Our cleaning teams wash warehouse and store floors with walk-behind machines and can't finish in one shift. We need a battery ride-on floor scrubber-dryer, driven by a seated operator, that washes the floor and takes the water up again in one pass.

1. Quantity: 500 machines a year.
2. Scrubbed path: at least 750 mm wide, with the water gathered behind it.
3. Water: 125 litres of clean water a fill. The machine must be able to take all of it back before it is emptied.
4. Driver: up to 120 kg.
5. Supply: 24 V, to suit the chargers on site. Four hours of scrubbing a charge, at a mean draw of 1,500 W.
6. Travel: at least 5.5 km/h on the level. It must climb and hold on a dry 10% ramp with driver and water aboard.
7. Turning: end for end in an aisle 2.1 m wide, without shunting.
8. Parking bay: 1,900 mm long, 1,200 mm wide, 1,550 mm high.
9. Mass: at most 450 kg with batteries and dry tanks, for the service lift.
10. Surroundings: indoors, 5 to 40 °C, wet floors and detergent. Protection IP23.
11. Safety: a stop control within the driver's reach cuts every drive. The machine holds itself when power fails, and can't drive off while it is charging.
12. Upkeep: brushes and the whole floor-drying unit come off without tools. Batteries come out without removing a tank.
13. Maker: a metalworking shop that assembles cleaning machines. Its tools for large hollow pieces have two halves and no moving cores, and final assembly is done with hand tools.

## Design

Positions: x runs back from the nose, y across from the centreline, z up from the floor. The machine is estimated at 390 kg; with driver and water it is 390 + 120 + 125 = 635 kg, or 6,230 N. I take 40% of that, 2,500 N, on the front wheel and 60% on the rear pair.

**Turning in 2.1 m**

1. One front wheel both steers and drives, 996 mm ahead of two free rear wheels. It turns 93° each way, so the machine spins about the middle of its rear axle. The nose sweeps 1,250 mm and the swung squeegee 620 mm: 1,870 mm of aisle. A car-like front axle with 45° of lock would put the nose on a radius of √(996² + 1,248²) = 1,597 mm, and a U-turn would take more than 3 m.

2. The drive is a bought 250 mm motor wheel: 750 W, 23:1 planetary gear, 50 N m rated and 155 N m peak. At 130 rpm it runs π × 0.25 × 130 / 60 = 1.7 m/s. The ramp needs 620 N for the slope and about 125 N for rolling; 745 N × 0.125 m = 93 N m, so it is a short climb above the rating. The 8 N m spring brake holds 8 × 23 / 0.125 = 1,470 N.

3. Steering is by hand, through two shafts, a universal joint and a chain on 15 and 57 teeth. Turning the standing tyre takes about 0.6 × 2,500 × 0.09 / 4 = 34 N m. Direct steering would ask 250 N at the 137 mm rim radius; 3.8:1 brings it to 65 N. An inductive switch in the head plate stands 2 mm over the motor wheel's stop lug, and sees it only within about 8° of straight. Beyond that the traction controller holds the machine to 3 km/h. In the worst bend, at 45° of lock, full speed would push it sideways with 1.7² / (2 × 0.996) = 1.45 m/s²; 3 km/h leaves 0.35. The switch has two opposite outputs, and if they ever agree, the machine crawls at 1 km/h. A dead switch can go on reading straight with its outputs still opposite, so after each turn of the key the 3 km/h stay until the switch has read a bend; one that dies on the way is found only at the next start. Until then bends could be taken at full speed, so a second switch that shows such a failure at once has to be worked out before release.

4. The kingpin is C45, 40 mm in two taper roller bearings, with a 20 mm bore for the motor's leads. The brake bends it most, at its shoulder: 1,470 N × 294 mm / 5,890 mm³ = 73 MPa, and about 160 at the 1 mm fillet there. Turned C45 bears about 250 MPa in fatigue.

**A wide path in a short gap**

5. Two 432 mm disc brushes, staggered by 106 mm, scrub 854 mm. Their paths overlap by 10 mm and the discs clear each other by 3 mm. A single 750 mm disc could not be raised: at that height there are about 650 mm between the sweep of the drive motor and the squeegee's pivot.

6. Each brush has a 500 W gear motor giving 21 N m at 200 rpm. With 260 N on it, friction of 0.35 and a mean radius of 0.17 m, it needs about 15 N m. Three screw heads drive the brush and a 277 N magnet holds it. Pulled at the rim it peels off at 277 × 58 / 274 = 59 N.

7. The deck hangs on two parallel links 220 mm long, so it stays level. Deck and links weigh about 53 kg; raised, they ask 520 N × 214 / 107 = 1,040 N of a 1,500 N self-locking actuator. The lever's slot is 52 mm long against a 50 mm stroke, so the actuator can lift the deck but never press it down.

**Drying behind a turning machine**

8. The squeegee is 1,090 mm wide, which gives it 118 mm beyond the scrubbed path on each side. It swings 24° each way on an upright pivot, and a spherical bearing lets it lift and roll. Castors set its height. A 750 N actuator lifts it by a rope, which goes slack on the floor. Its mount has open slots, so a caught squeegee pulls out to the rear.

**Water around a dry frame**

9. Clean water lies low, in a horseshoe-shaped body around the frame. Dirty water goes to a tank behind the seat, whose switch is set for 132 litres. The shells are rotomoulded HDPE: at 500 a year this gives closed tanks from two-part moulds. Tanks joined from formed halves would add long seams that must hold water and suction.

10. The fan can pull 16 kPa. On the dirty tank's front, about 0.43 m², that is 6.9 kN, so this tank has a 9 mm wall and five flutes. That tank and lid hold this at 40 °C isn't shown: buckling and creep have to be worked out, then tested. The lower body has 6 mm; column, seat box and lid have 5 mm.

11. Tanks carry no batteries. Two 6.35 mm S235 rails, 220 mm apart, carry a bent 7.94 mm head plate, the battery tray and a 60 × 40 × 4 axle beam. Beside the rail the beam sees 1,860 N × 224 mm / 10,400 mm³ = 40 MPa.

**Four hours at 24 V**

12. Four 6 V, 260 Ah batteries in series hold 6.24 kWh; four hours at 1,500 W take 6.0. But batteries of this size are usually rated over twenty hours, and give about a fifth less in four. They stand under the tilting seat. The rear pair lifts straight out, and the front pair slides back and follows.

13. Wheel, brushes and fan draw 37 + 52 + 25 = 114 A, and 187 A in a start. The two lift actuators add 4 A, which makes 191 A, so the main contactor is a 200 A one. Stop button, key and a switch in the charging socket lie in series with its coil and with the controller's key input. Any of them cuts wheel, brushes and fan, and the brake closes. The two lift actuators' bridges on the main board have a feed of their own behind this contactor, with a 10 A breaker. Fed with the rest of the board, ahead of it, they could run on after a stop.

14. Power parts and the main board sit on one panel under a gasketed hood. Three keyed plugs and a slack loop let the panel rise 280 mm for service. Leads run between the rails, up the steering post, and up a recess in the rear tank beside the suction and drain hoses.

**Making**

- Large shells: rotomoulded, then routed and drilled. Their recesses have sloping sides, so that they leave two-part moulds.
- Frame, deck and links: laser-cut plate, sawn box section and tube, welded and powder-coated.
- Kingpin, shafts and axles: turned C45. Pivot housing: turned S235.
- Squeegee beam: stainless 304, cut, rolled and welded, because it lives in detergent.
- Blades: die-cut natural rubber. Tread mat: pressed EPDM. Panel hood: vacuum-formed ABS.
- Bought: motor wheel, gear motors, actuators, fan, bearings, chain, rear wheels, seat, batteries, switches, valves and hoses.

**Assembly**

1. Weld and coat the frame; fit rear wheels, steering pivot with its switch, motor wheel, shafts and chain.
2. Pin on links, actuators and squeegee arm; hang the valves and then the deck, and add its brushes and skirts.
3. Lower the body over the steering post and screw it on from below.
4. Add floor plate, mat, pedal, column, dash and steering wheel.
5. Fit the seat box, plug in and lower the power panel, then fit batteries and seat.
6. Add the rear tank, the lid with its fan, and last the squeegee and hoses.

**Check against the brief**

- Volume and maker's tools: met by the processes above.
- Path: met, 854 mm. Drying in bends: to be tested.
- Water: 125 litres in and 132 back are estimates, to be tested by filling.
- Driver: the seat and its supports are laid out for 1,200 N; to be tested.
- Supply: met, 24 V. Four hours: missed. At this draw new batteries give about 5.0 kWh, or 3.3 hours, and aged ones less. A 24 V lithium iron phosphate pack of 6.0 / 0.8 = 7.5 kWh must replace them, a fifth of it for ageing; it is lighter, which costs ramp grip. How it is held in the tray has to be worked out. Can the site's chargers be set for it?
- Speed: met on paper, 6.1 km/h.
- Ramp: motor torque and brake suffice for a short climb; how long the motor can give 93 N m before it overheats must be asked of its maker. Uphill the front wheel carries about 2,150 N and needs friction of 0.35, slightly more with the lighter battery; to be tested with that battery, and not for wet ramps.
- Aisle: met, 1,870 mm.
- Bay: met, about 1,680 × 1,096 × 1,407 mm, over drain hose, end rollers and beacon.
- Mass: 390 kg is an estimate; to be weighed.
- Surroundings and IP23: to be tested.
- Stop: met by the circuit, with the button beside the steering wheel's rim. Wheel, brushes, fan and both lift actuators are fed behind the main contactor; deck and squeegee stay put until the stop is reset.
- Power failure and charging: met by the circuit.
- Upkeep: met. Skirts and squeegee are held by star knobs, brushes by magnets. The batteries lift out under the seat, as the lithium pack must.

Weak spots I accept, must test or must change:

- The footwell is a 466 mm step, because water lies under it. Each side needs a grab handle tied to the steering post. How it comes out of the column, clear of knees and steering wheel, has to be worked out, and then tested by boarding with dry tanks; a lower step outside the body won't do, because a 120 kg driver on it could tip the empty machine.
- Only the front wheel brakes. With wet friction of 0.3 it stops from full speed in about 1.2 m.
- Three wheels can tip at full speed in a tight bend, most easily near 45° of lock, so the traction controller slows the machine in bends. That 3 km/h is slow enough, and comes soon enough when the steering is thrown over, is to be tested with full and with dry tanks, in braking and on the ramp.
- The raised squeegee's tips clear the floor by 34 mm when level; a full 3.2° roll takes 30 mm of that from one tip. The foot of the ramp takes another 131 × 0.1 = 13 mm, so a stop must be added that keeps the raised squeegee level.
- A stalled deck actuator may bend its 6.1 mm pins: 1,000 N × 7.9 mm / 22.3 mm³ is about 350 MPa, and 304 yields near 210. They must be made of a hardened stainless steel, such as 17-4PH.

The lithium battery, the grab handles, the second steering switch, the harder pins and the squeegee's level stop are not in the model that follows. All hold up its release: the handles and the switch guard people, and the battery decides the four hours.

design.py (build123d, millimetres) builds the pieces and their assembly, and ends with product, the parts list, where each made piece names the folder of its shop programs. Its other words: bodies: what moves as one, the first standing still; joins: how the copies of a body hold; joints: a tree, each at 0 in the pose drawn; stops: copies that meet at the end of a range; loops: pins that close a linkage; couples: gears, screws, belts and cables; rolls: how it runs on the floor; springs: their two ends; cables: drawn only; order: each copy with the way it comes from, and how far; show: about six seconds of the product at work; along: threaded on before the wire is fixed; carries: the load of its use; yearly: how many are made in a year; spec: the ratings, loads, sizes and flows of such a product; drives: what moves each axis; tools: tool points with their payload; tolerances: datums, sizes and fits that matter, by piece. Part 1 of 6:

FILE: design.py
"""Ride-on floor scrubber-dryer: three wheels, two disc brushes, trailing squeegee, 24 V.

x runs back from the nose, z up from the floor; the machine's left side is -y.
"""

import math
from functools import cache

from build123d import *


LOW = (Align.CENTER, Align.CENTER, Align.MIN)
HIGH = (Align.CENTER, Align.CENTER, Align.MAX)
SIDES = (-1, 1)  # left, right
UP, DOWN, FORE, AFT, LEFT, RIGHT = (0, 0, 1), (0, 0, -1), (-1, 0, 0), (1, 0, 0), (0, -1, 0), (0, 1, 0)
SIDE_ON = Plane.XZ.location  # a plate drawn in (x, z), its thickness toward -y
ACROSS = Plane.YZ.location  # a plate drawn in (y, z), its thickness toward +x
FLIP = Rot(180, 0, 0)


def sin(degrees):
    return math.sin(math.radians(degrees))


def cos(degrees):
    return math.cos(math.radians(degrees))


def tan(degrees):
    return math.tan(math.radians(degrees))


def both(half):
    """Corners of a whole outline from those of the half at positive v."""
    return [*half, *((u, -v, *r) for u, v, *r in reversed(half) if v)]


def rectangle(u0, u1, v0, v1, radius=0):
    return [(u0, v0, radius), (u1, v0, radius), (u1, v1, radius), (u0, v1, radius)]


def slot(length, width):
    """Corners of a round-ended slot along u."""
    return rectangle(-length / 2, length / 2, -width / 2, width / 2, width / 2)


def grid(us, vs):
    return [(u, v) for u in us for v in vs]


def plus_minus(value):
    return (-value, value)


def ring_of(radius, count, first=45):
    return [(radius * cos(first + 360 * k / count), radius * sin(first + 360 * k / count)) for k in range(count)]


def frame_at(origin, z_dir, x_dir=None):
    """A place whose z axis points along z_dir."""
    z_dir = Vector(z_dir).normalized()
    x_dir = Vector(x_dir or ((0, 1, 0) if abs(z_dir.X) > 0.7 else (1, 0, 0)))
    return Plane(origin, x_dir - z_dir * x_dir.dot(z_dir), z_dir).location


def on_line(a, b, u):
    """v at u on the line through the points a and b."""
    return a[1] + (b[1] - a[1]) * (u - a[0]) / (b[0] - a[0])


def on_profile(a, b, z, y=0, facing=-1):
    """A place at the height z on the face through the points (x, z) a and b; its x axis points up along it."""
    up = Vector(b[0] - a[0], 0, b[1] - a[1]) * math.copysign(1, b[1] - a[1])
    return frame_at((on_line(a[::-1], b[::-1], z), y, z), Vector(up.Z, 0, -up.X) * facing, up)


def mirrored(at):
    """A place and its twin on the other side."""
    plane = Plane(at)
    return [at, frame_at(*(Vector(v.X, -v.Y, v.Z) for v in (plane.origin, plane.z_dir, plane.x_dir)))]


# ================================================================ SIZES
# ---------------------------------------------------------------- rotomoulded skins, black polyethylene
WALL, TANK_WALL, THIN_WALL = 6, 9, 5  # lower body; recovery tank, which bears 16 kPa of suction; column, seat box and lid
EDGE, RECESS_BEVEL, TANK_BEVEL = 12, 36, 28  # radius of moulded edges; slope of the recesses' walls, and of those in the thick tank

LAND = 2  # corners that lie on the trimming fixture are flat by so much

# Lower body: the solution tank
NOTCH_Y, NOTCH_END = 150, 1410  # the room for the frame
BAY_X, BAY_Y = (580, 978), 285  # the bay for the batteries
HOSE_WAY_Y, HOSE_WAY_DEPTH = 135, 52  # upright recess for the hoses in the rear faces
BODY_Y, BODY_REAR = 407, 1562
BODY_FRONT = [(60, NOTCH_Y, 32), (78, 232, 120), (152, 323, 130)]
BODY_FLANK = [*BODY_FRONT[1:], (480, 388, 1500), (760, BODY_Y, 3000), (1150, BODY_Y, 3000), (BODY_REAR, BODY_Y - 20, 200), (BODY_REAR, HOSE_WAY_Y + 35, 50)]
FOOTWELL_PLAN = [(570, NOTCH_Y, 38), (60, NOTCH_Y, 38), *BODY_FRONT[1:], (480, 388, 300), (570, 392, 38)]
BODY_WAIST, BODY_LEAN = 345, 7  # the mould parts at the waist; all walls lean in below it, degrees
BODY_DRAFT, CORE_DRAFT = 1, 3  # above it: the outer walls, and the inner ones, which shrink onto the mould's core
FRONT_FOOT_Z, MID_FOOT_Z, REAR_FOOT_Z, ARCH_Z = 234, 222, 214, 286  # the lower edge
FRONT_X, REAR_X, WHEEL_R = 264, 1260, 125  # the axles
FOOTWELL_Z, STEP_Z = 462, 424
RAMP, RIDGE, TAIL = (524, 468), (1112, 568), (1600, 508)  # the top line, (x, z)
BODY_SIDE = [(0, FRONT_FOOT_Z), (400, FRONT_FOOT_Z, 1500), (690, MID_FOOT_Z, 1500), (REAR_X - 85, MID_FOOT_Z, 150), (REAR_X - 40, REAR_FOOT_Z, 150), (TAIL[0], REAR_FOOT_Z), TAIL, (*RIDGE, 200), (*RAMP, 45), (462, STEP_Z, 30), (0, STEP_Z)]
ARCH, ARCH_LIP = [(REAR_X - 190, 158), (REAR_X - 66, ARCH_Z, 125), (REAR_X + 66, ARCH_Z, 125), (REAR_X + 187, 158)], 22
ARCH_Y, ARCH_DRAFT = 282, 3  # the wheel arches end here; inboard of them the tank's floor runs through, so that it empties as one
BODY_BEVEL, STEP_IN, STEP_LEAN = (22, 25), 13, 12  # top chamfer, across and down; the footwell's wall stands in, and leans
HEEL, HEEL_TURN, HEEL_LEAN = (1548, 240, 290), 16, 13  # a facet under each rear corner: its tip, and how it faces
# The floor plate lies flush in the tank's roof, and reaches to its walls, which carry the boarding driver
TREAD_X, TREAD_PLAY = (160, 482), 4  # the recess, and the room round the plate for the tank to grow
TREAD_RECESS = both([(TREAD_X[0], 258, 24), (190, 290, 44), (TREAD_X[1], 349, 24)])

# Column: a faceted leg, a neck and a flared head; the dash lies square to the steering shaft
RAKE = 22  # of the steering shaft
COLUMN_Y, COLUMN_REAR, COLUMN_FOOT = 187, 188, 233
COLUMN_KNEE, COLUMN_NAPE, COLUMN_CREST = (COLUMN_REAR, 654), (245, 895), (328, 1086)  # the rear line, (x, z)
DASH_AT = Vector(268, 0, COLUMN_CREST[1] + (COLUMN_CREST[0] - 268) * tan(RAKE))  # where the shaft leaves the column
SHAFT_WAY = Vector(sin(RAKE), 0, cos(RAKE))
NOSE = [(36, COLUMN_FOOT), (12, 500), (12, 880), (128, 1167)]  # the front line
COLUMN_EDGE = 10

BADGE_FLOOR = [(142, 1165), (62, 945)]  # floor of the upper recess, (x, z)
STRIP_FLOOR = [(11, 815), (44, 370)]  # floor of the long recess

# Seat box: two wings beside a trough for the seat
TROUGH_Y, TROUGH_Z = 302, 772
BOX_ROWS = [(440, 456, 1052, 380), (920, 492, 1063, 370)]  # z, nose, rear, half width
BOX_SIDE = [(400, RAMP[1]), (*RAMP, 30), (1100, on_line(RAMP, RIDGE, 1100)), (1100, 915), (1012, 883, 150), (745, 882, 900), (660, 874, 130), (400, 742)]
BOX_EDGE = 11
TROUGH = [(-TROUGH_Y, TROUGH_Z, 8), (TROUGH_Y, TROUGH_Z, 8), (TROUGH_Y + 8, 950), (-TROUGH_Y - 8, 950)]
BOX_RECESS_PLANE = Plane((640, -374, 680), (1, -0.012, 0), (-0.012, -1, 0.021))  # the left flank at the recess
BOX_RECESS = [(28, -80, 30), (330, -52), (330, 84), (42, 78, 30)]
BOX_RECESS_DEPTH, BOX_RECESS_FADE = 10, 1.7  # it runs out to the rear at this angle; shallow enough to leave a two-part mould
BOX_PANEL = [(492, 563), (500, 677)]  # floor of the recess in front, (x, z)


def box_recess_plane():
    return (Plane(BOX_RECESS_PLANE.location * Rot(0, -BOX_RECESS_FADE, 0))).offset(-BOX_RECESS_DEPTH)


# Rear tank: the recovery tank
TANK_TOP, TANK_EDGE, TANK_TAPER = 1144, 18, 26  # each flank comes in so far toward the rear
TANK_ROWS = [(480, 1066, 1562, 390), (TANK_TOP + 20, 1088, 1548, 364)]  # z, front, rear, half width
TANK_SIDE = [(1000, on_line(RIDGE, TAIL, 1000)), (1600, TAIL[1]), (1600, TANK_TOP), (1000, TANK_TOP)]
TANK_RECESS, TANK_RECESS_DEPTH = [(124, -108, 28), (500, -178), (500, 138), (124, 120, 28)], 12  # along the flank, and up from z = 820
FLUTES = [(0, 1090), (-104, 1090), (104, 1090), (-222, 1000), (222, 1000)]  # y and top of the flutes that stiffen its front
FLUTE_FOOT, FLUTE_W, FLUTE_DEPTH, FLUTE_BEVEL, FLUTE_ROOT, FLUTE_RIM = 630, 24, 34, 65, 8, 13
LATCH_Y, LATCH_POCKET = 185, 6  # each latch lies in a pocket of the tank and one of the lid
TANK_POCKET, LID_POCKET = rectangle(-20, 120, -40, 40, 8), rectangle(-70, 24, -22, 22, 8)  # up and across, from its pivot and from its keeper


def tank_recess_plane():
    (z0, *_, y0), (z1, *_, y1) = TANK_ROWS
    (_, front, rear, _), middle = TANK_ROWS[0], on_line((z0, y0), (z1, y1), 820)
    along = Vector(rear - front - 26, TANK_TAPER, 0).normalized()
    return Plane((on_line((z0, front), (z1, TANK_ROWS[1][1]), 820) + 26, -middle, 820), along, along.cross(Vector(0, y0 - y1, z1 - z0))).offset(-TANK_RECESS_DEPTH)


# Lid: a deep hollow body that holds the fan
LID_Z, LID_EDGE, LID_RIM = 1157, 14, 8  # its underside; the radii of its lower and its upper edge
LID_ROWS = [(LID_Z - 10, 1108, 1552, 358), (1400, 1116, 1492, 296)]
LID_CROWN, LID_SLOPE, LID_TOP = 2000, 4.5, (1130, 1374)  # radius across, fall to the rear, a point (x, z) of its ridge
LID_RIDGE = Pos(LID_TOP[0], 0, LID_TOP[1]) * Rot(0, LID_SLOPE, 0)
LID_SHOULDER, LID_SHOULDER_FALL = [(1331, 1512, 315, 155), (1387, 1435, 238, 78)], 2.5  # a facet along both flanks and the rear: z, rear, half width and corner at its crease and above; it falls to the rear
BEACON, BEACON_PAD, PAD_BEVEL = Pos(1440, 0, 1355), rectangle(-110, 25, -50, 50, 22), 58  # the beacon stands on a level pad
# The seal lies in a channel of the lid, and bears on the tank close to its walls; the tank's top inside it feels no suction, and props the walls
MOUTH_X, MOUTH, SEAL_LINE = 1300, rectangle(-120, 120, -170, 170, 70), rectangle(-148, 148, -288, 288, 48)
CHANNEL_HALF, CHANNEL_DEPTH, CHANNEL_DRAFT, BEAD = 10, 8, 10, 20  # the sponge bead stands so far out of it
LID_PANEL, LID_PANEL_RISE = both([(LID_EDGE, 296, 4), (156, 262, 30), (180, 0, 1500)]), 2  # the raised panel of its front, up from the lower edge


# ---------------------------------------------------------------- welded frame
THIN, SHEET, MEDIUM, PLATE, HEAVY, SLAB = 1.9, 3.04, 4.76, 6.35, 7.94, 12.7  # stock thicknesses
M5_CLEAR, M6_CLEAR, M8_CLEAR, M6_WIDE, M6_LOOSE = 5.5, 6.6, 9, 8, 10  # the wide holes take up a moulding's scatter
EDGE_BREAK, STRIP_EDGE_R = 0.3, 0.6  # cut edges that a hand meets are chamfered so much, and strip is bought with round edges; only the squeegee's top has its chamfer drawn
PRESS = 0.04  # interference of pressed rings, on the diameter
PIN_D, PIN_HOLE = 12, 12.3  # pivot pins of the links
EYE_HOLE, LUG_REACH, FORK_Y = 6.4, 28, 10.5  # actuator eyes and the forks that take them

RAIL_Y, RAIL_FOOT_Z, RAIL_NOSE = 110, 238, 62  # the two rails: inner faces, lower edge, front end
HEAD_X, HEAD_Z, HEAD_LEG_Y, HEAD_FOOT_Y, HEAD_BEND = (195, 355), 310, 146, 285, 10  # the hat over the drive wheel
RIB_X, RIB_HEIGHT = 55, 40  # two ribs on the head plate take the drive wheel's push into the rails
FOOT_SCREWS, FOOT_SLOT = grid((225, 325), plus_minus(215)), 22  # into the lower body; the slots let it grow 6 from the rear axle
HOUSING_HOLE, HOUSING_SCREWS = 88.4, grid(plus_minus(21), plus_minus(51))  # for the pivot housing
LOCK, STOP_R, STOP_LUG, STOP_HEAD = 93, 80, 22, 16  # steering lock each way; the lug and the screw heads that end it
STOP_ANGLE = LOCK + 2 * math.degrees(math.asin((STOP_LUG + STOP_HEAD) / 4 / STOP_R))
STEERING_STOPS = [(STOP_R * cos(STOP_ANGLE), s * STOP_R * sin(STOP_ANGLE)) for s in SIDES]
STEERING_SWITCH_D, STEERING_SWITCH_TOP = 12, 34  # it is screwed into the head plate, over the place of the lug when the wheel stands straight

CHAIN_CENTRES = 148  # 70 pitches of 06B chain on 15 and 57 teeth; the bearing units slide 1 each way to tension it
STEER_X = FRONT_X - CHAIN_CENTRES
KNUCKLE = Vector(STEER_X, 0, DASH_AT.Z - (DASH_AT.X - STEER_X) / tan(RAKE))  # middle of the universal joint
DASH = Pos(DASH_AT) * Rot(0, RAKE, 0)
POST_HALF, POST_FOOT_Z, POST_Y = 45, 380, RAIL_Y - MEDIUM  # the steering post
LOWER_SHELVES, UPPER_SHELVES = (406, 615), (-290, -120)  # undersides: heights, and distances from the dash
SHELF_HALF, UNIT_BOLTS, SHELF_CABLE = 38, grid((0,), plus_minus(45)), (0, 78)
DASH_SCREWS = grid(plus_minus(22), plus_minus(78))

BAR_HALF, BAR_Y = 24, 146  # cross bars under the floor and under the rear tank
FLOOR_BAR_X, FLOOR_BAR_HALF, FLOOR_SCREW_Y = (202, 533), 15, 70
FLOOR_BAR_Z = FOOTWELL_Z - MEDIUM - HEAVY
TANK_BAR_X, TANK_SCREW_Y = (1150, 1345), 55
TANK_TILT = math.degrees(math.atan2(RIDGE[1] - TAIL[1], TAIL[0] - RIDGE[0]))
TANK_FOOT_D, TANK_FOOT_PAD = 25, 3  # the tank stands on four blind bosses that are spin-welded into its floor
TANK_BARS = [Pos(x, 0, on_line(RIDGE, TAIL, x)) * Rot(0, TANK_TILT, 0) * Pos(0, 0, -TANK_FOOT_PAD) for x in TANK_BAR_X]  # their top faces

TRAY_X, TRAY_Y, TRAY_Z, TRAY_RIM = (584, 961), 272, 413, 60  # the battery tray
TRAY_DRAIN, CLAMP_BAR, TIE_ROD, TIE_RODS = (-140, 0), (320, 36), 300, grid(plus_minus(65), (0,))  # a bar holds the batteries down; two tie rods M8 keep it from turning
WALL_BACK, WALL_SILL, WALL_TOP, PANEL_Y = TRAY_X[1] + MEDIUM, 700, 752, 255  # the tray's rear wall; nothing on it overhangs the batteries
EAR_Y, PANEL_BOLTS = 190, grid(plus_minus(222), (734,))  # the power panel is screwed to its two ears
BUFFER_X, BUFFER_Y, BUFFER_H, TAB_HALF = 994, 172, 15, 28  # the seat's rubber buffers stand on two tabs of the panel
PANEL_X, PANEL_FOOT = WALL_BACK + MEDIUM, 532  # the power panel's rear face; its foot stands in a notch of each rail
HINGE_POST, HINGE_POST_WALL, HINGE_POST_FOOT, POST_CAP = 25, 2, 400, (29, 56)  # two square tubes carry the seat's hinges
PLUG_PLATE = (150, 44)  # on the right one, for the battery plug

BEAM_W, BEAM_H, BEAM_WALL, BEAM_Y, BEAM_SCREW_Y = 40, 60, 4, 280, 225  # the rear axle, a tube 60 x 40 x 4
BEAM_Z, KEY_HOLE = REAR_FOOT_Z, 20  # its top; a screw and its key pass through its lower wall
TRACK_Y, AXLE_SHANK, SPRING_Z = 340, 20, 82

LINK_LENGTH, DECK_PIN_X, DECK_PIN_Z, LINK_RISE = 220, (610, 996), 210, 50  # the deck's parallel links
LINK_ANGLE = math.degrees(math.asin(LINK_RISE / LINK_LENGTH))
RAIL_HOLES = [(150, 405), (470, 330), (820, 330), (1040, 330), (1335, 450)]  # for the router's fixture, and then for the harness's ties
LINK_PIVOTS = [(x + LINK_LENGTH * cos(LINK_ANGLE), DECK_PIN_Z + LINK_RISE) for x in DECK_PIN_X]
LEVER_LENGTH, LEVER_LEAN, STROKE, ACTUATOR_DEAD = 110, 13, 50, 105  # both actuators are so much longer than their stroke
LEVER_PIN = Vector(LINK_PIVOTS[0][0] + LEVER_LENGTH * sin(LEVER_LEAN), 0, LINK_PIVOTS[0][1] + LEVER_LENGTH * cos(LEVER_LEAN))
DECK_ANCHOR = LEVER_PIN + Vector(ACTUATOR_DEAD + STROKE, 0, 0)

SWING_X, SADDLE_X, SADDLE_Z = 1160, (1141, 1218), 139  # the squeegee's upright pivot and the plate that carries it
SWING, GIMBAL_HALF = 24, 19  # the squeegee swings so far each way, until its blades near the tyres
SWING_STOP_X, SWING_STOP_Z = REAR_X + BEAM_W / 2, (62, 190)  # two legs behind the axle meet the arm itself, so that a blow on the squeegee does not pry on its cheeks

GUARD_D, GUARD_WALL, GUARD_X, GUARD_Y, GUARD_SPLAY = 20, 2, (212, 338), 258, 16  # the tube loops beside the drive wheel
GUARD_NECK, GUARD_BEND, GUARD_LEG = 12, 45, 86


# ---------------------------------------------------------------- rear wheels
TYRE_W, RIM_R, TYRE_NOTCHES = 80, 109, 28
BALL_BORE, BALL_RIM, BALL_OD, BALL_W, BALL_SEATS = 25, 33.6, 52, 15, (-32, 7)  # bearings 6205, from the wheel's middle
AXLE_FACE = BEAM_Y + SLAB - TRACK_Y
AXLE_END = BALL_SEATS[1] + BALL_W
SPACER_D, SPACER_BORE = 32, 26


# ---------------------------------------------------------------- steering and drive wheel
CARRIER_Z, CARRIER_HALF, FRONT_TYRE_W, FRONT_RIM_R, TREAD_BLOCKS = 268, 92, 90, 103, 30
KINGPIN_SCREW_R, KINGPIN_FLANGE, KINGPIN_FILLET = 52, 61, 1
KINGPIN_SCREWS = ring_of(KINGPIN_SCREW_R, 4)
SCREW_WAY = 14  # with the steering straight, these screws and their key pass through housing, head plate, chain wheel and floor
KINGPIN_BORE, LEAD_WAY = 20, (32, 11)  # the motor's leads run down the kingpin, and out by a channel in the carrier, so wide and deep
TAPER_BORE, TAPER_OD, TAPER_W, TAPER_CUP = 40, 68, 19, 14.5  # taper roller bearings 32008
TAPER_Z, NUT_H = (294, 350), 9  # backs of their inner rings; the nut KM8
HOUSING_Z, HOUSING_FLANGE, SEAL_D, SEAL_OD, SEAL_W = (284, 348), 65, 50, 72, 8
SHAFT_D, WHEEL_SEAT_D, KINGPIN_END_D = 20, 17, 35  # DIN 6885 keys 6 x 6, 5 x 5 and 10 x 8
KEY_SIZES = {SHAFT_D: (6, 6, 3.5, 2.8), WHEEL_SEAT_D: (5, 5, 3, 2.3), KINGPIN_END_D: (10, 8, 5, 3.3)}  # width, height, depth in the shaft and in the hub
KEY_LENGTH = {SHAFT_D: 20, WHEEL_SEAT_D: 22, KINGPIN_END_D: 28}
SPROCKET_Z, SPROCKET_LENGTH, TOOTH_W = 361, 34, 5.3
CHAIN_PITCH, CHAIN_ROLLER, CHAIN_LINKS, TEETH = 9.525, 6.35, 70, (15, 57)  # ISO 606 06B
CHAIN_Z, KEY_Z = SPROCKET_Z + SPROCKET_LENGTH - TOOTH_W / 2, SPROCKET_Z + SPROCKET_LENGTH / 2
PITCH_RADII = [CHAIN_PITCH / 2 / math.sin(math.pi / n) for n in TEETH]
YOKE_D, YOKE_LENGTH, YOKE_FLOOR, YOKE_PIN = 40, 54, 24, 41  # universal joint DIN 808, from its middle
KNUCKLE_S = -(DASH_AT - KNUCKLE).length
WHEEL_HUB_S, WHEEL_HUB_LENGTH, STEERING_R, STEERING_RIM = 94, 30, 137, 13  # steering wheel, from the dash
HUB_RING_D = 62  # the bright ring on the shaft's shoulder, which the wheel is clamped to
UNIT_FLANGE, UNIT_GRUB = 12, 28.5  # flanged bearing units UCFL204
LOWER_KEY_AT, UPPER_KEY_AT = KNUCKLE.Z - YOKE_FLOOR - KEY_Z, WHEEL_HUB_S + WHEEL_HUB_LENGTH / 2 - KNUCKLE_S - YOKE_FLOOR  # from the shafts' ends in the joint
TERMINAL_BOX = (70, 176, -132, -84, -8, 50)  # on the motor: from and to in x, y and z


# ---------------------------------------------------------------- brush deck, drawn raised
DECK_X, DECK_Z, BRISTLE_Z, SKIRT_Z = 790, 167, 66, 106
DECK = Pos(DECK_X, 0, DECK_Z)
BRUSH_D, BRUSH_TOP, BRUSHES = 432, 128, [(58, -211), (-48, 211)]  # from the deck's middle; staggered so that their paths overlap
MOTOR_SCREWS, MOTOR_FLANGE, MOTOR_HEIGHT, MOTOR_PILOT = ring_of(65, 4), 10, 226, 60  # the brush gear motors
HUB_R, HUB_HEIGHT, LUG_R, MAGNET_D, MAGNET_H = 58, 30, 46, 40, 10  # three screw heads drive the brush, a magnet holds it up
HUB_LUGS, LUG_POCKET, BRUSH_FUNNEL = ring_of(LUG_R, 3, 60), (15, 84), 12  # the heads drop into pockets so wide and so many degrees long; a funnel centres the brush
HUB_FLOOR, WASHER_SEAT = MAGNET_H + 2, 31  # the end washer lies captive behind the magnet
NOZZLE_RISE, NOZZLE_TURNS = 24, (90, 270)  # the water hoses lie low on the deck, under the floor of the tank, and cross behind the front link's pivot
NOZZLES = [(x + 94, y - math.copysign(30, y)) for x, y in BRUSHES]
SKIRT_Y, SKIRT_PATH, SKIRT_INNER = 435, [(297, -97), (193, 0), (-193, 0), (-297, -97)], -114
SKIRT_KNOBS, SKIRT_SCREW_Z, BLADE_T = grid(plus_minus(231), (-78,)), 126, 4
SKIRT_RELIEF, SKIRT_STRIP_W, SKIRT_STRIP_BEND = 2, 20, 5  # the carrier's flanges stop so far short of each corner; the strip that clamps the blade
SKIRT_NUTS = [(x, s * (SKIRT_Y + y)) for x, y in SKIRT_KNOBS for s in SIDES]  # welded under the pan
SKIRT_SCREWS = [frame_at((*(Vector(*a) + (Vector(*b) - Vector(*a)) * f).to_tuple()[:2], SKIRT_SCREW_Z - DECK_Z), (b[1] - a[1], a[0] - b[0], 0))
                for a, b, parts in zip(SKIRT_PATH, SKIRT_PATH[1:], ((0.35,), (0.1, 0.5, 0.9), (0.65,))) for f in parts]
PAN_HALF, PAN_BEND, PAN_FLANGE_Y = 292, 5, (-322, 262)  # the pan, and its front flange for the strip brush
STRIP_SCREW_Y = (-285, -115, 55, 225)
DECK_ROLLER, ROLLER_SCREW_HOLE = (-320, 298), 12.2
LINK_TUBE_D, LINK_BORE, BUSH_OD, LINK_TUBE_Y, LINK_PLATE_Y, LEVER_SLOT = 22, 13, 14, RAIL_Y - 1.8, 78, STROKE + 2

CLIPS = {12: (23, 1.3), 9: (18.5, 1.1), 5: (11, 0.7)}  # DIN 6799 by groove: outside, thickness
CLIP_PLAY, PIN_PLAY, PIN_END_PLAY, EYE_PIN_D = 0.1, 0.05, 0.8, 6.1

LINK_PIN_HALF, EYE_PIN_HALF = RAIL_Y + PLATE + PIN_END_PLAY, FORK_Y + MEDIUM + PIN_END_PLAY


# ---------------------------------------------------------------- squeegee: drawn on the floor, about its suction port, and placed raised
PORT_X, PORT_D, PORT_WALL = 1575, 38, 2  # for a 38 mm suction hose
LIFT_PIVOT, LIFT_DRAWN, LIFT_FULL = Vector(1190, 0, 118.5), 2.7, 9.2  # degrees up from the floor: as drawn, and fully raised
SQUEEGEE = Pos(LIFT_PIVOT) * Rot(0, -LIFT_DRAWN, 0) * Pos(Vector(PORT_X, 0, 0) - LIFT_PIVOT)
REAR_ARC, FRONT_ARC = (-805, 826), (-976, 955)  # centre's x and the radius of the face that the blade lies on
WALL_Z, BEAM_TOP, WALL_Y, BLADE_Y = 20, 62, 510, 545
BAND_SCREW_Z, BAND_SCREW_Y = 35, (-480, -330, -130, 130, 330, 480)  # the screws that clamp the blades
BAND_W, REAR_BAND_Y, TOP_CORNER_R = 34, WALL_Y + 8, 3  # the bands that clamp the blades, and the rounded corners of the beam's top
MOUNT_KNOBS, BRACKET_KNOBS, END_ROLLERS = grid((-44,), plus_minus(275)), grid((-98,), plus_minus(405)), grid((-136,), plus_minus(515))
CASTORS, BRACKET_TOP, CASTOR_TRAIL = grid((-13,), plus_minus(385)), 86, 22
ARM_W, ARM_H, ARM_WALL, ARM_Z, ARM_X = 40, 25, 3, BEAM_TOP + MEDIUM, (1182 - PORT_X, -40)  # a tube 40 x 25 x 3
SWING_STOP_Y = (SWING_STOP_X + SLAB - SWING_X) * tan(SWING) + ARM_W / 2 / cos(SWING)
LIFT_PIN_D, LIFT_PIN_HOLE, LIFT_GROOVE, LIFT_PIN_HALF = 17, 17.3, 12, ARM_W / 2 + HEAVY + PIN_END_PLAY
GIMBAL_Z, GIMBAL_X = (100, 137), (-18, 54)
LIFT_BALL, ROLL = (30, 25, 10, 14), 3.2  # spherical plain bearing GE17: outside, ball and the widths of its rings; the squeegee rolls so far each way
BALL_SHOULDER, BALL_LEAD_IN = 27, 0.5  # its race is pressed in from the left, up to a shoulder of this bore
BALL_SPACER = (18, 22)  # a tube 22 x 2 on each side centres the ball between the cheeks
ARM_BOLTS, SLEEVE_D, PITCH_SLOT = (8, 34), 12, (-10, 2)  # behind the lift pin; the arm is clamped so far down or up in its cheeks, which sets the blades' pitch
ROPE_X, SPRING_X = 1341, 1262
ROPE_LIFT, ROPE_DIP = 25, 4  # of the actuator's stroke, so much lifts the squeegee; the rest is slack: 12 for a full swing, 4 for a dip of 10
SPRING_D, SPRING_WIRE, SPRING_COILS = 18, 1.8, 56

SPRING_ENDS = [((SQUEEGEE * Pos(SPRING_X - PORT_X, s * (ARM_W / 2 + LUG_REACH), ARM_Z + ARM_H / 2)).position, Vector(REAR_X, s * (BEAM_Y - LUG_REACH), SPRING_Z)) for s in SIDES]
SPRING_HOOK = 9.5  # from a lug's hole to where its tip stands in the spring's hook
SPRING_LENGTH = round((SPRING_ENDS[0][0] - SPRING_ENDS[0][1]).length) - 2 * SPRING_HOOK


# ---------------------------------------------------------------- the mouldings, trimmed and drilled
INSERT_D, INSERT_LENGTH, INSERT_END, INSERT_THREAD = 14, 16, 6, 12.5  # closed brass inserts M6; their knurls and barbs aren't drawn
G38, G38_PITCH = 16.66, 1.337  # pipe thread G3/8
OUTLET_D, FILLER_D, DRAIN_D, ELBOW_D, SWITCH_STEM = 17, 63, 40, 40, 16  # spigots of the welded fittings, and the level switches' stems
FILLER_AXIS, FILLER_MOUTH, FILLER_THREAD, DRAIN_THREAD, DRAIN_END = 40, 50, 70, 48, 18
SEAL_WALL, SEAL_SQUEEZE, SEAL_FLANGE = 3, 0.6, 2  # rubber grommets in the tanks' walls
STRIP_W, STRIP_T, POCKET_DEPTH = 12, 3, 2  # acrylic inlays in the shells
NOSE_STRIP, TANK_STRIP, BOX_STRIP, BADGE = 243, 76, 56, (52, 120)
THROUGH = 12  # an opening is routed so deep


def tank_back(y, z):
    return on_profile(*((row[2] - HOSE_WAY_DEPTH, row[0]) for row in TANK_ROWS), z, y, 1)


def tank_front(y, z, deep=0):
    return on_profile(*((row[1] + 20, row[0]) for row in TANK_ROWS), z, y) * Pos(0, 0, -deep)


def lid_front(y, z, deep=0):
    return on_profile(*((row[1], row[0]) for row in LID_ROWS), z, y) * Pos(0, 0, -deep)


def on_ramp(x, y):
    """A place on the slope that the seat box stands on."""
    return frame_at((x, y, on_line(RAMP, RIDGE, x)), (RAMP[1] - RIDGE[1], 0, RIDGE[0] - RAMP[0]))


HINGE_GAP, HINGE_LEAF, HINGE_HALF, HINGE_PIN = 13, 3, 30, 6
HINGE_FIXED, HINGE_MOVING = grid((-55,), plus_minus(16)), grid((-38,), plus_minus(16))
LID_OPENS, SEAT_OPENS = 100, 60  # degrees
LID_HINGES = [Pos(1552, y, TANK_TOP + HINGE_GAP / 2) for y in plus_minus(215)]
SEAT_HINGES = [Pos(507, y, TROUGH_Z + HINGE_GAP / 2) * Rot(0, 0, 180) for y in plus_minus(118)]
LATCH_Z, LATCH_REACH, LATCH_EARS, LATCH_PIVOT, LATCH_OPENS = 1064, 134, grid((0,), plus_minus(31)), 12, 25  # rubber draw latches on the front of the tank
LATCHES = [tank_front(y, LATCH_Z, LATCH_POCKET) for y in plus_minus(LATCH_Y)]
KEEPERS = [lid_front(at.position.Y, (at * Pos(LATCH_REACH, 0, LATCH_POCKET)).position.Z, LATCH_POCKET) for at in LATCHES]
PEDAL, PEDAL_EARS, PEDAL_HEEL, PEDAL_TRAVEL = Pos(215, 230, FOOTWELL_Z), grid((0,), plus_minus(45)), (30, 0, 16), 20

PEDAL_RISE, PEDAL_COIL = 45, (16, 1.2, 40)  # its angle; its spring's outside, wire and length
PEDAL_SPRING = Rot(0, PEDAL_RISE, 0) * Pos(-70, 0, -5 - PEDAL_COIL[2])

BODY_FOOT_INSERTS = [frame_at((x, y, FRONT_FOOT_Z), DOWN) for x, y in FOOT_SCREWS]
BODY_BEAM_INSERTS = [frame_at((REAR_X, y, BEAM_Z), DOWN) for y in plus_minus(BEAM_SCREW_Y)]
BODY_BOX_INSERTS = [on_ramp(x, y) for x, y in grid((1026,), plus_minus(215))]
BODY_INSERTS = [*BODY_FOOT_INSERTS, *BODY_BEAM_INSERTS, *BODY_BOX_INSERTS]
OUTLET = frame_at((850, -358, MID_FOOT_Z), DOWN, FORE)  # where clean water leaves the lower body
FILLER = frame_at((BODY_REAR - HOSE_WAY_DEPTH, 66, 456), AFT, UP)  # so high that the tank takes 125 litres
DRAIN = frame_at((1325, -220, REAR_FOOT_Z), DOWN)  # at its lowest, behind the left wheel
BODY_CUTS = [(Plane(FILLER).offset(1), slot(FILLER_D, FILLER_D), THROUGH)]
LOW_LEVEL = frame_at((1060, NOTCH_Y + (BODY_WAIST - 255) * tan(BODY_LEAN), 255), (0, -cos(BODY_LEAN), -sin(BODY_LEAN)))

SLOT_Y, COVER_Y, COLUMN_SILL = 122, 150, FOOTWELL_Z + 4  # the column is open at the back, under a cover
COLUMN_BACK = [(COLUMN_REAR, FOOTWELL_Z), COLUMN_KNEE, COLUMN_NAPE, COLUMN_CREST]
COLUMN_COVER_INSERTS = [on_profile(a, b, z, y, 1) for a, b, z in zip(COLUMN_BACK, COLUMN_BACK[1:], (530, 775, 1020)) for y in plus_minus(136)]
DASH_INSERTS = grid((-62, 18), plus_minus(248))
COLUMN_TOP_INSERTS = [DASH * Pos(u, v) for u, v in DASH_INSERTS]
COLUMN_HEM = [(77, 200), (77, 246, 20), (63, 345, 20), (63, 428, 12), (78, 440, 12), (78, COLUMN_SILL, 9), (260, COLUMN_SILL), (260, 200)]  # it stands clear of the body
NOSE_STRIP_AT, BADGE_AT = on_profile(*STRIP_FLOOR, 550), on_profile(*BADGE_FLOOR, 1046)
BADGE_OUTLINE = both([(BADGE[0] / 2, 0), (BADGE[0] / 2, 26, 75), (12, BADGE[1] / 2, 16), (-12, BADGE[1] / 2, 16), (-BADGE[0] / 2, 26, 75), (-BADGE[0] / 2, 0)])
COLUMN_CUTS = [(Plane(DASH).offset(1), both([(-86, 228, 12), (35, 228, 12), (35, SLOT_Y, 6), (90, SLOT_Y)]), 18),
               (Plane((26, 0, COLUMN_FOOT), RIGHT, FORE), rectangle(-70, 70, -22, 30, 9), 54),
               (Plane(NOSE_STRIP_AT), slot(NOSE_STRIP, STRIP_W), POCKET_DEPTH), (Plane(BADGE_AT), BADGE_OUTLINE, POCKET_DEPTH)]

# A gas spring holds the seat open
STAY_L, STAY_STROKE, STAY_ROD, STAY_TUBE, STAY_BODY = 365, 150, 6, 15, 180
STAY_PIN, STAY_EYE, STAY_T, STAY_END = 6.1, 12, 6, 16
STAY_FOOT, STAY_HEAD = Vector(566, 0, 462), Vector(575, 0, TROUGH_Z + HINGE_GAP - LUG_REACH)  # its pins: its free length apart with the seat open
STAY_FORK, STAY_NOTCH, STAY_PIN_D = STAY_T / 2 + 0.5, 24, STAY_PIN - 0.1
STAY_PIN_HALF = STAY_FORK + MEDIUM + PIN_END_PLAY

BOX_STRIPS = mirrored(box_recess_plane().location * Pos(58, 2) * Rot(0, 0, 90))
CHARGE_SOCKET, CHARGE_WINDOW = on_profile(*BOX_PANEL, 632, -82), rectangle(-33, 33, -25, 25, 4)  # the window in the front of the seat box
BOX_HINGE_SCREWS = [at * Pos(x, y, -HINGE_GAP / 2) for at in SEAT_HINGES for x, y in HINGE_FIXED]
HATCH_X, HATCH_Y, HATCH_R = (584, 1044), 280, 25  # the opening under the seat; the rear batteries lift straight out of it, and the front ones slide back first
TRIM_W, TRIM_H, TRIM_GRIP, TRIM_GAP = 5, 9, 3, 64  # a push-on upstand round it; the trough drains by the gap in front, ahead of the batteries
BOX_CUTS = [(Plane(on_ramp(790, 0) * FLIP).offset(1), both([(-248, 308, 25), (194, 308, 25), (194, 165, 12), (250, 165, 12)]), THROUGH),
            (Plane.XY.offset(TROUGH_Z + 1), both([(544, STAY_NOTCH, 10), (HATCH_X[0], STAY_NOTCH, 10), *((x, HATCH_Y, HATCH_R) for x in HATCH_X)]), THROUGH),
            (Plane(CHARGE_SOCKET).offset(1), CHARGE_WINDOW, THROUGH), *((Plane(at), slot(BOX_STRIP, STRIP_W), POCKET_DEPTH) for at in BOX_STRIPS)]

TANK_STRIPS = mirrored(tank_recess_plane().location * Pos(158, 6) * Rot(0, 0, 90))
TANK_INLET, TANK_OUTLET, HIGH_LEVEL, CUFF = tank_back(0, 1060), tank_back(-48, 558), tank_back(72, 1016), tank_back(-74, 768)  # on the back of the tank; the switch trips at 132 litres
LANYARD = tank_front(52, 1090)  # where the lid's retaining rope is screwed on inside
CLIP_SCREW, CLIP_REACH = Pos(-26, 0), 66
TANK_FEET = [bar * Pos(0, y, TANK_FOOT_PAD) * FLIP for bar in TANK_BARS for y in plus_minus(TANK_SCREW_Y)]
TANK_HINGE_INSERTS = [at * Pos(x, y, -HINGE_GAP / 2) for at in LID_HINGES for x, y in HINGE_FIXED]
TANK_LATCH_INSERTS = [at * Pos(x, y) for at in LATCHES for x, y in LATCH_EARS]
TANK_INSERTS, TANK_DRY_INSERTS = [CUFF * CLIP_SCREW], [*TANK_HINGE_INSERTS, *TANK_LATCH_INSERTS]  # moulded in; and melted into holes above the water
TANK_PORTS = [(TANK_INLET, ELBOW_D), (TANK_OUTLET, ELBOW_D), (HIGH_LEVEL, SWITCH_STEM + 2 * SEAL_WALL), *((at, TANK_FOOT_D) for at in TANK_FEET), *((at, INSERT_D) for at in (*TANK_DRY_INSERTS, LANYARD))]
TANK_CUTS = [(Plane((MOUTH_X, 0, TANK_TOP + 1)), MOUTH, THROUGH), *((Plane(at), slot(TANK_STRIP, STRIP_W), POCKET_DEPTH) for at in TANK_STRIPS)]

FAN, FAN_D, FAN_GASKET_T, FAN_SQUEEZE, FAN_EYE, FAN_WINDOW = Pos(1285, 0, LID_Z), 145, 2, 0.3, 48, 92
FAN_OPENING, FAN_PLATE = rectangle(-80, 80, -130, 130, 20), rectangle(-112, 112, -162, 162, 25)
FAN_HORN, FAN_COOLING = frame_at((-50, -100, 50), LEFT), frame_at((0, 76, 124), RIGHT)  # the wet air and the motor's cooling air leave by these spigots
LID_OUTLETS = [frame_at((1505, s * 86, LID_Z + THIN_WALL), UP, (0, -s, 0)) for s in SIDES]  # a hose leads each out of the lid, down the hose way
M16_CLEAR = 16.5  # for the beacon's stud and the gland
FAN_SCREWS, FAN_PLATE_SCREWS = ring_of(56, 3, 0), grid(plus_minus(97), (-144, 0, 144))
VENT_Z, VENT = (1184, 1209, 1234), (250, 11)  # dry air for the fan's motor enters by three slots
LID_GLAND = frame_at((1517, 42, LID_Z), DOWN)
LID_HINGE_INSERTS = [at * Pos(x, y, HINGE_GAP / 2) * FLIP for at in LID_HINGES for x, y in HINGE_MOVING]
LID_FAN_INSERTS = [FAN * Pos(x, y) * FLIP for x, y in FAN_PLATE_SCREWS]
LID_INSERTS = [*LID_HINGE_INSERTS, *LID_FAN_INSERTS]
LID_CUTS = [(Plane(FAN * FLIP).offset(1), FAN_OPENING, THROUGH), *((Plane(lid_front(0, z, -LID_PANEL_RISE) * Rot(0, 0, 90)).offset(1), slot(*VENT), THROUGH) for z in VENT_Z)]


# ---------------------------------------------------------------- driver's place
FLOOR_X, PEDAL_LEAD, GLAND_D = (191, 553), (245, 96), 12
PEDAL_STUDS, STUD_LENGTH = [PEDAL * Pos(x, y, -MEDIUM) for x, y in PEDAL_EARS], 18  # clinched into the floor plate
PLUG_HOLE, PLUG_HEAD, MAT_NOTCH = 16, 20, (318, 56)  # the motor wheel's screws are reached through four plugged holes, ahead of the mat
MAT_X, MAT_Y, MAT_T, RIB, RIB_PITCH = (262, 456), 292, 3, (30, 6, 1.5), 34  # the mat and the ribs of its tread
STOP_BUTTON, KEY_SWITCH, HORN_BUTTON, SELECTORS, SWITCH_HOLE = (-52, 170), (14, 152), (14, 202), [(14, -202), (14, -152)], 22.3
DISPLAY, DISPLAY_BODY, DISPLAY_SCREWS = (-46, -197), (29, 27), grid(plus_minus(35), (0,))  # left of the steering wheel, where the seated driver sees past its rim
SEAT_PLATE_X, SEAT_PLATE_Y, SEAT_PLATE_Z, SEAT_PLATE_RIM = (510, 1056), 288, TROUGH_Z + HINGE_GAP, 28
SEAT_AT, SEAT_SCREWS, SEAT_LEAD = Pos(745, 0, SEAT_PLATE_Z + SHEET), grid(plus_minus(130), plus_minus(115)), (-110, 0)
CUSHION = [(522, 258, 866, 924), (534, 280, 860, 930), (570, 286, 860, 929), (880, 252, 860, 925), (915, 250, 864, 925)]  # x, half width, underside, top
BACKREST = [(868, 838, 920, 252), (930, 860, 940, 247), (1010, 893, 968, 233), (1100, 922, 994, 216), (1200, 938, 1020, 198), (1272, 941, 1036, 186), (1310, 943, 1024, 181), (1326, 952, 985, 170)]  # z, front, rear, half width


# ---------------------------------------------------------------- hinges, latches and fittings of the tanks
# Shut-off valve, strainer and solenoid hang under a bracket of the left rail, and a short hose feeds them, so that nothing bears on the tank's outlet
VALVE_LENGTH, STRAINER_LENGTH, SOLENOID_LENGTH, VALVE_DROP = 44, 58, 46, 28
SOLENOID_END = Vector(755, -120, RAIL_FOOT_Z - MEDIUM - VALVE_DROP)
STRAINER_BOSS, SOLENOID_BOSS, BOSS_SCREWS = 29, 24, plus_minus(9)  # along each from its inlet, and across
FEED_TAIL, BRUSH_TAIL, TAIL_LENGTH, OUTLET_DROP = 13, 10, 22, 20  # barbed tails for the hoses
ELBOW_AXIS, ELBOW_TAIL = 27, 62
SOLENOID_TAILS = [frame_at((-12, 0, z), FORE, UP) for z in (22, 38)]  # for the left brush and the right
OUTLET_TAIL, VALVE_TAIL, NOZZLE_TAIL = frame_at((12, 0, OUTLET_DROP), AFT), FLIP, frame_at((6, 0, NOZZLE_RISE), AFT)


# ---------------------------------------------------------------- batteries and power panel
BATTERY, BATTERY_POSTS = (181, 261, 262), [(-52, -98), (52, 98)]  # GC2 case; the plus and the minus post
BATTERY_AT = [Pos(x, y, TRAY_Z + SHEET) * Rot(0, 0, 180) for x, y in ((861, -135), (679, -135), (679, 135), (861, 135))]
FUSE_REACH, CASE_DEPTH, PLUG_DEPTH, BUS_DEPTH = 45, 40, 34, 32  # the main fuse stands so far from the plus post
POST_BASE, POST_HIGH, BOOT_D, BOOT_WAY = 12, 28, 28, 24  # each post's shoulder and top, its rubber boot, and the height of its lead
CONTROLLER, CONTACTORS, BUS_BAR, BOARD_AT = (-155, 645), [(-48, 668), (12, 668), (72, 668)], (12, 610), (172, 658)  # (y, z) on the panel's back, under its hood
BATTERY_PLUG, HORN, ROW_Z = (208, 728), (56, 470), 728  # on its plate, and on the tray's wall; a row of breakers is reached from under the seat
PLUG_X = TRAY_X[0] + MEDIUM
BREAKERS = {"Control breaker": (-10,), "Charge breaker": (-36,), "Brush breaker": (-62, -88), "Fan breaker": (-114,), "Lift breaker": (16,)}
BREAKER_DEPTH, BREAKER_HOLE, BREAKER_PROUD = 30, 12.2, 10  # their boots stand so far in front of the panel
HOOD_Z, HOOD, HOOD_T, HOOD_FLANGE, HOOD_DRAFT, HOOD_R = 658, (238, 86, 62), 2.2, 15.5, 3, 6  # its middle; half sizes and depth inside
HOOD_SCREWS = [*grid((-225, -120, 120, 225), plus_minus(HOOD[1] + 9.5)), *grid(plus_minus(HOOD[0] + 9.5), (0,))]
# Every lead leaves the hood by one of three keyed, latched plugs, in a socket block at its foot
ENTRY_HALF, ENTRY_Z, ENTRY_DEPTH, ENTRY_ROWS, ENTRY_EARS = 104, (556, 582), 56, (47, 31), grid(plus_minus(84), (590,))
PLUGS, PLUG_FRONT, PLUG_NOSE, PLUG_GRIP = {"Motor plug": (-58, 90), "Supply plug": (13, 48), "Signal plug": (71, 64)}, 20, 14, 34  # y and width of each
ENTRY = {"u": (-95, 0), "v": (-86, 0), "w": (-77, 0), "motor": (-69, 0), "left plus": (-61, 0), "left minus": (-52, 0), "fan plus": (-44, 0), "fan minus": (-38, 0), "right minus": (-30, 0), "right plus": (-21, 0), "steering": (-41, 1),
         "charge plus": (-3, 0), "charge minus": (4, 0), "minus": (15, 0), "plus": (27, 0),
         "horn": (47, 0), "deck": (56, 0), "squeegee": (65, 0), "low": (74, 0), "beacon": (84, 0), "high": (94, 0),
         "valve": (51, 1), "seat": (58, 1), "charge": (65, 1), "stop": (74, 1), "dash": (84, 1), "pedal": (94, 1)}  # y and row of each lead
BOARD, BOARD_T, BOARD_STANDOFF = (100, 140), 1.6, 10  # the main board
BOARD_PLUGS = {name: (u, v) for u, column in ((-41, {"supply": 52, "deck": 32, "squeegee": 7, "coils": -14, "valve": -29, "beacon": -41, "horn": -53}),
                                              (41, {"traction": 51, "stop": 35.5, "charge": 22.5, "dash": 3.5, "pedal": -16.5, "seat": -31, "low": -42, "high": -53})) for name, v in column.items()}
BOARD_HOLES = grid(plus_minus(BOARD[0] / 2 - 5), plus_minus(BOARD[1] / 2 - 5))
EARS = {"controller": grid(plus_minus(68), (0,)), "contactor": grid((0,), plus_minus(36)), "bar": grid(plus_minus(50), (0,))}
PANEL_SCREWS = [*((y + u, z + v) for (y, z), ears in ((CONTROLLER, "controller"), *((c, "contactor") for c in CONTACTORS), (BUS_BAR, "bar")) for u, v in EARS[ears]), *ENTRY_EARS]
HORN_SCREWS = [(HORN[0] + u, HORN[1] + v) for u, v in EARS["contactor"]]
FOOT_T, PANEL_TOP = 4, SEAT_PLATE_Z - BUFFER_H + 0.5  # the seat's weight squeezes its buffers

CONTROLLER_STUDS = [(-14, 42), (28, 42), *grid((28,), (-42, -14, 14))]  # battery minus and plus, and the three phases
CONTACTOR_STUDS, BUS_STUDS, BREAKER_TABS = grid(plus_minus(13), (0,)), grid((-32, -16, 0, 16, 32), (0,)), plus_minus(6)


# ---------------------------------------------------------------- standard parts
KEYS = {3: 2.5, 5: 4, 6: 5, 8: 6, 10: 8}  # hexagon sockets of cap screws

FLATS = {6: 10, 8: 13, 10: 16, 20: 30}  # of nuts


# ================================================================ PIECES
# ---------------------------------------------------------------- modelling helpers
def outline(corners, inset=0):
    """A face through corners (u, v) or (u, v, radius), with its sides moved in by inset."""
    pts = [Vector(c[0], c[1]) for c in corners]
    hand = math.copysign(1, sum(a.cross(b).Z for a, b in zip(pts, pts[1:] + pts[:1])))
    arcs = []
    for k, corner in enumerate(corners):
        come, go = (pts[k] - pts[k - 1]).normalized(), (pts[(k + 1) % len(pts)] - pts[k]).normalized()
        turn = math.atan2(come.cross(go).Z, come.dot(go))
        left = Vector(0, 0, 1).cross(come + go).normalized()
        at = pts[k] + left * (hand * inset / math.cos(turn / 2))
        radius = corner[2] - inset * math.copysign(1, hand * turn) if len(corner) > 2 and corner[2] else 0
        run = radius * abs(math.tan(turn / 2))
        arcs.append((at - come * run, at + left * math.copysign(radius / math.cos(turn / 2) - radius, turn), at + go * run))
    edges = []
    for (a, b, c), after in zip(arcs, arcs[1:] + arcs[:1]):
        if (c - a).length > 1e-6:
            edges.append(Edge.make_three_point_arc(a, b, c))
        if (after[0] - c).length > 1e-6:
            edges.append(Edge.make_line(c, after[0]))
    face = Face(Wire(edges))
    return face if face.normal_at().Z > 0 else -face


def folded(path, thickness, radius, gap=0):
    """The section of a bent sheet that lies gap to the left of path; radius is the inside of each bend."""
    pts, near, far = [Vector(*p) for p in path], [], []
    for k, p in enumerate(pts):
        come = (pts[max(k, 1)] - pts[max(k, 1) - 1]).normalized()
        go = (pts[k + 1] - p).normalized() if k < len(pts) - 1 else come
        turn = math.atan2(come.cross(go).Z, come.dot(go))
        left = Vector(0, 0, 1).cross(come + go).normalized() / math.cos(turn / 2)
        radii = (0, 0) if abs(turn) < 1e-9 else (radius + thickness, radius) if turn > 0 else (radius, radius + thickness)
        near.append((*tuple(p + left * gap)[:2], radii[0]))
        far.append((*tuple(p + left * (gap + thickness))[:2], radii[1]))
    return outline(near + far[::-1])


def flange(a, b, drop, thickness, radius, trim=0):
    """Bends a leg down along the edge a to b of a sheet whose top is z = 0 and that lies to the left of this edge."""
    along = (Vector(*b) - Vector(*a)).normalized()
    across = Plane(Vector(*a) + along * trim, Vector(0, 0, 1).cross(along), along)
    extrude(across * folded([(radius + thickness, 0), (0, 0), (0, -drop)], thickness, radius), amount=math.dist(a, b) - 2 * trim, dir=along)


def half_section(points):
    """The face through (r, z) points that a turned piece is revolved from."""
    return Plane.XZ * outline(points)


def holes(places, d, depth=None):
    """Holes in the piece being built: at places, along their z axes, right through or depth to each side."""
    with Locations(*places):
        Cylinder(d / 2, 2 * (depth or 400), mode=Mode.SUBTRACT)


def routed(cuts):
    """Openings and pockets (plane, corners, depth) in the piece being built."""
    for plane, corners, depth in cuts:
        extrude(plane * outline(corners), amount=depth, dir=-plane.z_dir, mode=Mode.SUBTRACT)


def rod(d, start, end, mode=Mode.ADD):
    """A cylinder between two points in the piece being built."""
    with Locations(frame_at(start, Vector(end) - Vector(start))):
        Cylinder(d / 2, math.dist(tuple(start), tuple(end)), align=LOW, mode=mode)


def block(x0, x1, y0, y1, z0, z1, radius=0, mode=Mode.ADD):
    """A box in the piece being built, with its upright edges rounded."""
    extrude(Pos(0, 0, z0) * outline(rectangle(x0, x1, y0, y1, radius)), amount=z1 - z0, mode=mode)


def hexagon(flats, z0, z1, mode=Mode.ADD):
    extrude(Pos(0, 0, z0) * outline(ring_of(flats / 2 / cos(30), 6, 0)), amount=z1 - z0, mode=mode)


def sharp(shape, least=20):
    """Edges of a solid at which its faces turn by more than least degrees."""
    faces = {}
    for face in shape.faces():
        for edge in face.edges():
            faces.setdefault(edge, []).append(face)
    return ShapeList(e for e, f in faces.items() if len(f) == 2 and f[0].normal_at(e @ 0.5).get_angle(f[1].normal_at(e @ 0.5)) > least)


def facet(a, b, c, inside):
    """The plane through three points, facing away from the point inside."""
    normal = (Vector(b) - Vector(a)).cross(Vector(c) - Vector(a)).normalized()
    return Vector(a), normal * math.copysign(1, normal.dot(Vector(a) - Vector(inside)))


def profile_facet(a, b, inside):
    """The plane across the machine through two points (x, z)."""
    return facet((a[0], 0, a[1]), (b[0], 0, b[1]), (a[0], 1, a[1]), inside)


def faceted(facets, grow=0):
    """The block behind the facets (point, outward normal) and their mirror images, each moved out by grow."""
    solid = Solid.make_box(3000, 3000, 3000, Plane((-700, -1500, -700)))
    for point, normal in facets:
        for s in SIDES if abs(normal.Y) > 1e-6 else (1,):
            way = Vector(normal.X, s * normal.Y, normal.Z)
            solid = solid.split(Plane(Vector(point.X, s * point.Y, point.Z) + way * grow, z_dir=way), Keep.BOTTOM)
    return solid


def scoop(corners, plane, depth, bevel, grow=0, rise=8):
    """A tool for a recess: the outline is its floor, depth under the plane; its walls rise at bevel degrees."""
    spread = grow * tan(bevel / 2)
    return Solid.make_loft([(plane.offset(-depth - grow) * outline(corners, -spread)).outer_wire(), (plane.offset(rise) * outline(corners, -spread - (depth + grow + rise) / tan(bevel))).outer_wire()], ruled=True)


# ---------------------------------------------------------------- rotomoulded skins: each function gives the outside with w = 0, and the room inside with w = the wall
def lands(skin, *ways):
    """Flattens the outermost points of the skin being built."""
    box = skin.part.bounding_box()
    for way in map(Vector, ways):
        split(skin.part, Plane(way * (max(box.min.dot(way), box.max.dot(way)) - LAND), z_dir=way), Keep.BOTTOM)


def bosses(inserts, w):
    """Each insert is bolted to the mould, and the wall closes over it."""
    for at in inserts:
        r, end, blend = INSERT_D / 2 + w, -INSERT_LENGTH - w, 3 if w <= WALL else 1.5
        root = [(r + blend, 1 - w), (r + blend, 0.2 - w), (r + blend / 4, -blend / 4 - w), (r, -blend - w)] if w else [(r, 1)]
        revolve(at * half_section([(0, 1 - w), *root, (r, end, INSERT_END + w), (0, end)]), Axis(at.position, Plane(at).z_dir), mode=Mode.SUBTRACT)


def body_plan(rise=0):
    """The horseshoe so far above the waist, before the outer walls' draft. The room inside it opens faster; the face that the filler is welded to stays upright."""
    wider, (nose, _, radius) = rise * (tan(CORE_DRAFT) - tan(BODY_DRAFT)), BODY_FRONT[0]
    notch, bay, front, rear = NOTCH_Y + wider, BAY_Y + wider, BAY_X[0] - wider, BAY_X[1] + wider
    return both([(NOTCH_END + wider, notch, 50), (rear, notch, 45), (rear, bay, 25), (front, bay, 25), (front, notch, 45), (nose, notch, radius), *BODY_FLANK,
                 (BODY_REAR - HOSE_WAY_DEPTH + rise * tan(BODY_DRAFT), HOSE_WAY_Y - 25, 40)])


@cache
def body_skin(w=0):
    across, down = BODY_BEVEL
    slant = math.hypot(across, down)
    less = 1 - w * (across + down - slant) / (across * down)
    foot, head = BODY_WAIST - 190, 600 - BODY_WAIST
    with BuildPart() as profile:
        extrude(Pos(0, 0, BODY_WAIST - foot) * outline(body_plan(), w - 1), amount=foot + head)
        extrude(Plane.XZ * outline(BODY_SIDE, w), amount=450, both=True, mode=Mode.INTERSECT)
        top = sharp(profile.part).filter_by_position(Axis.Z, BODY_WAIST, 600)[0]
        wall = next(f for f in profile.faces() if top in f.edges() and abs(f.normal_at(top @ 0.5).Z) < 0.1)
        chamfer(top, down * less, across * less, reference=wall)
    with BuildPart() as skin:
        rows = ((-foot, foot * tan(BODY_LEAN)), (0, 0), (head, head * tan(BODY_DRAFT)))
        loft([Pos(0, 0, BODY_WAIST + z) * outline(body_plan(max(z, 0)), inset + w) for z, inset in rows], ruled=True)
        add(profile.part, mode=Mode.INTERSECT)
        with BuildPart(mode=Mode.PRIVATE) as arch:
            extrude(Plane.XZ * outline(ARCH, -w), amount=450, both=True)
            split(bisect_by=Plane((0, ARCH_Y, REAR_FOOT_Z), z_dir=(0, cos(ARCH_DRAFT), -sin(ARCH_DRAFT))).offset(-w))
            fillet(arch.faces().sort_by(Axis.Y)[0].edges().sort_by(Axis.Z)[1:], EDGE + w)
        add([arch.part, arch.part.mirror(Plane.XZ)], mode=Mode.SUBTRACT)
        fillet([edge for edge in sharp(skin.part).filter_by_position(Axis.Z, 0, MID_FOOT_Z + w + 1) if 200 < abs(edge.center().Y) < 370 and abs(edge.center().X - REAR_X) < 150], ARCH_LIP - w)
        fillet(sharp(skin.part).filter_by_position(Axis.Z, 0, BODY_WAIST), EDGE - w)
        with BuildPart() as footwell:
            loft([Pos(0, 0, z) * outline(FOOTWELL_PLAN, STEP_IN + (z - STEP_Z) * tan(STEP_LEAN) + w / cos(STEP_LEAN)) for z in (STEP_Z - 30, FOOTWELL_Z - w)], ruled=True)
            fillet(footwell.edges().group_by(Axis.Z)[-1], EDGE - w)
            mirror(about=Plane.XZ)
        add(scoop(TREAD_RECESS, Plane.XY.offset(FOOTWELL_Z), MEDIUM, RECESS_BEVEL, w, 1), mode=Mode.SUBTRACT)
        for s in SIDES:
            way = Vector(cos(HEEL_TURN) * cos(HEEL_LEAN), s * sin(HEEL_TURN) * cos(HEEL_LEAN), -sin(HEEL_LEAN))
            split(skin.part, Plane(Vector(HEEL[0], s * HEEL[1], HEEL[2]) - way * w, z_dir=way), Keep.BOTTOM)
        fillet([edge for edge in sharp(skin.part, 30) if edge.center().X > NOTCH_END + 40 and edge.center().Z < HEEL[2] and abs(edge.center().Y) > HOSE_WAY_Y + 35], EDGE - 1 - w)
        lands(skin, FORE)
        bosses(BODY_INSERTS, w)
    return skin.part
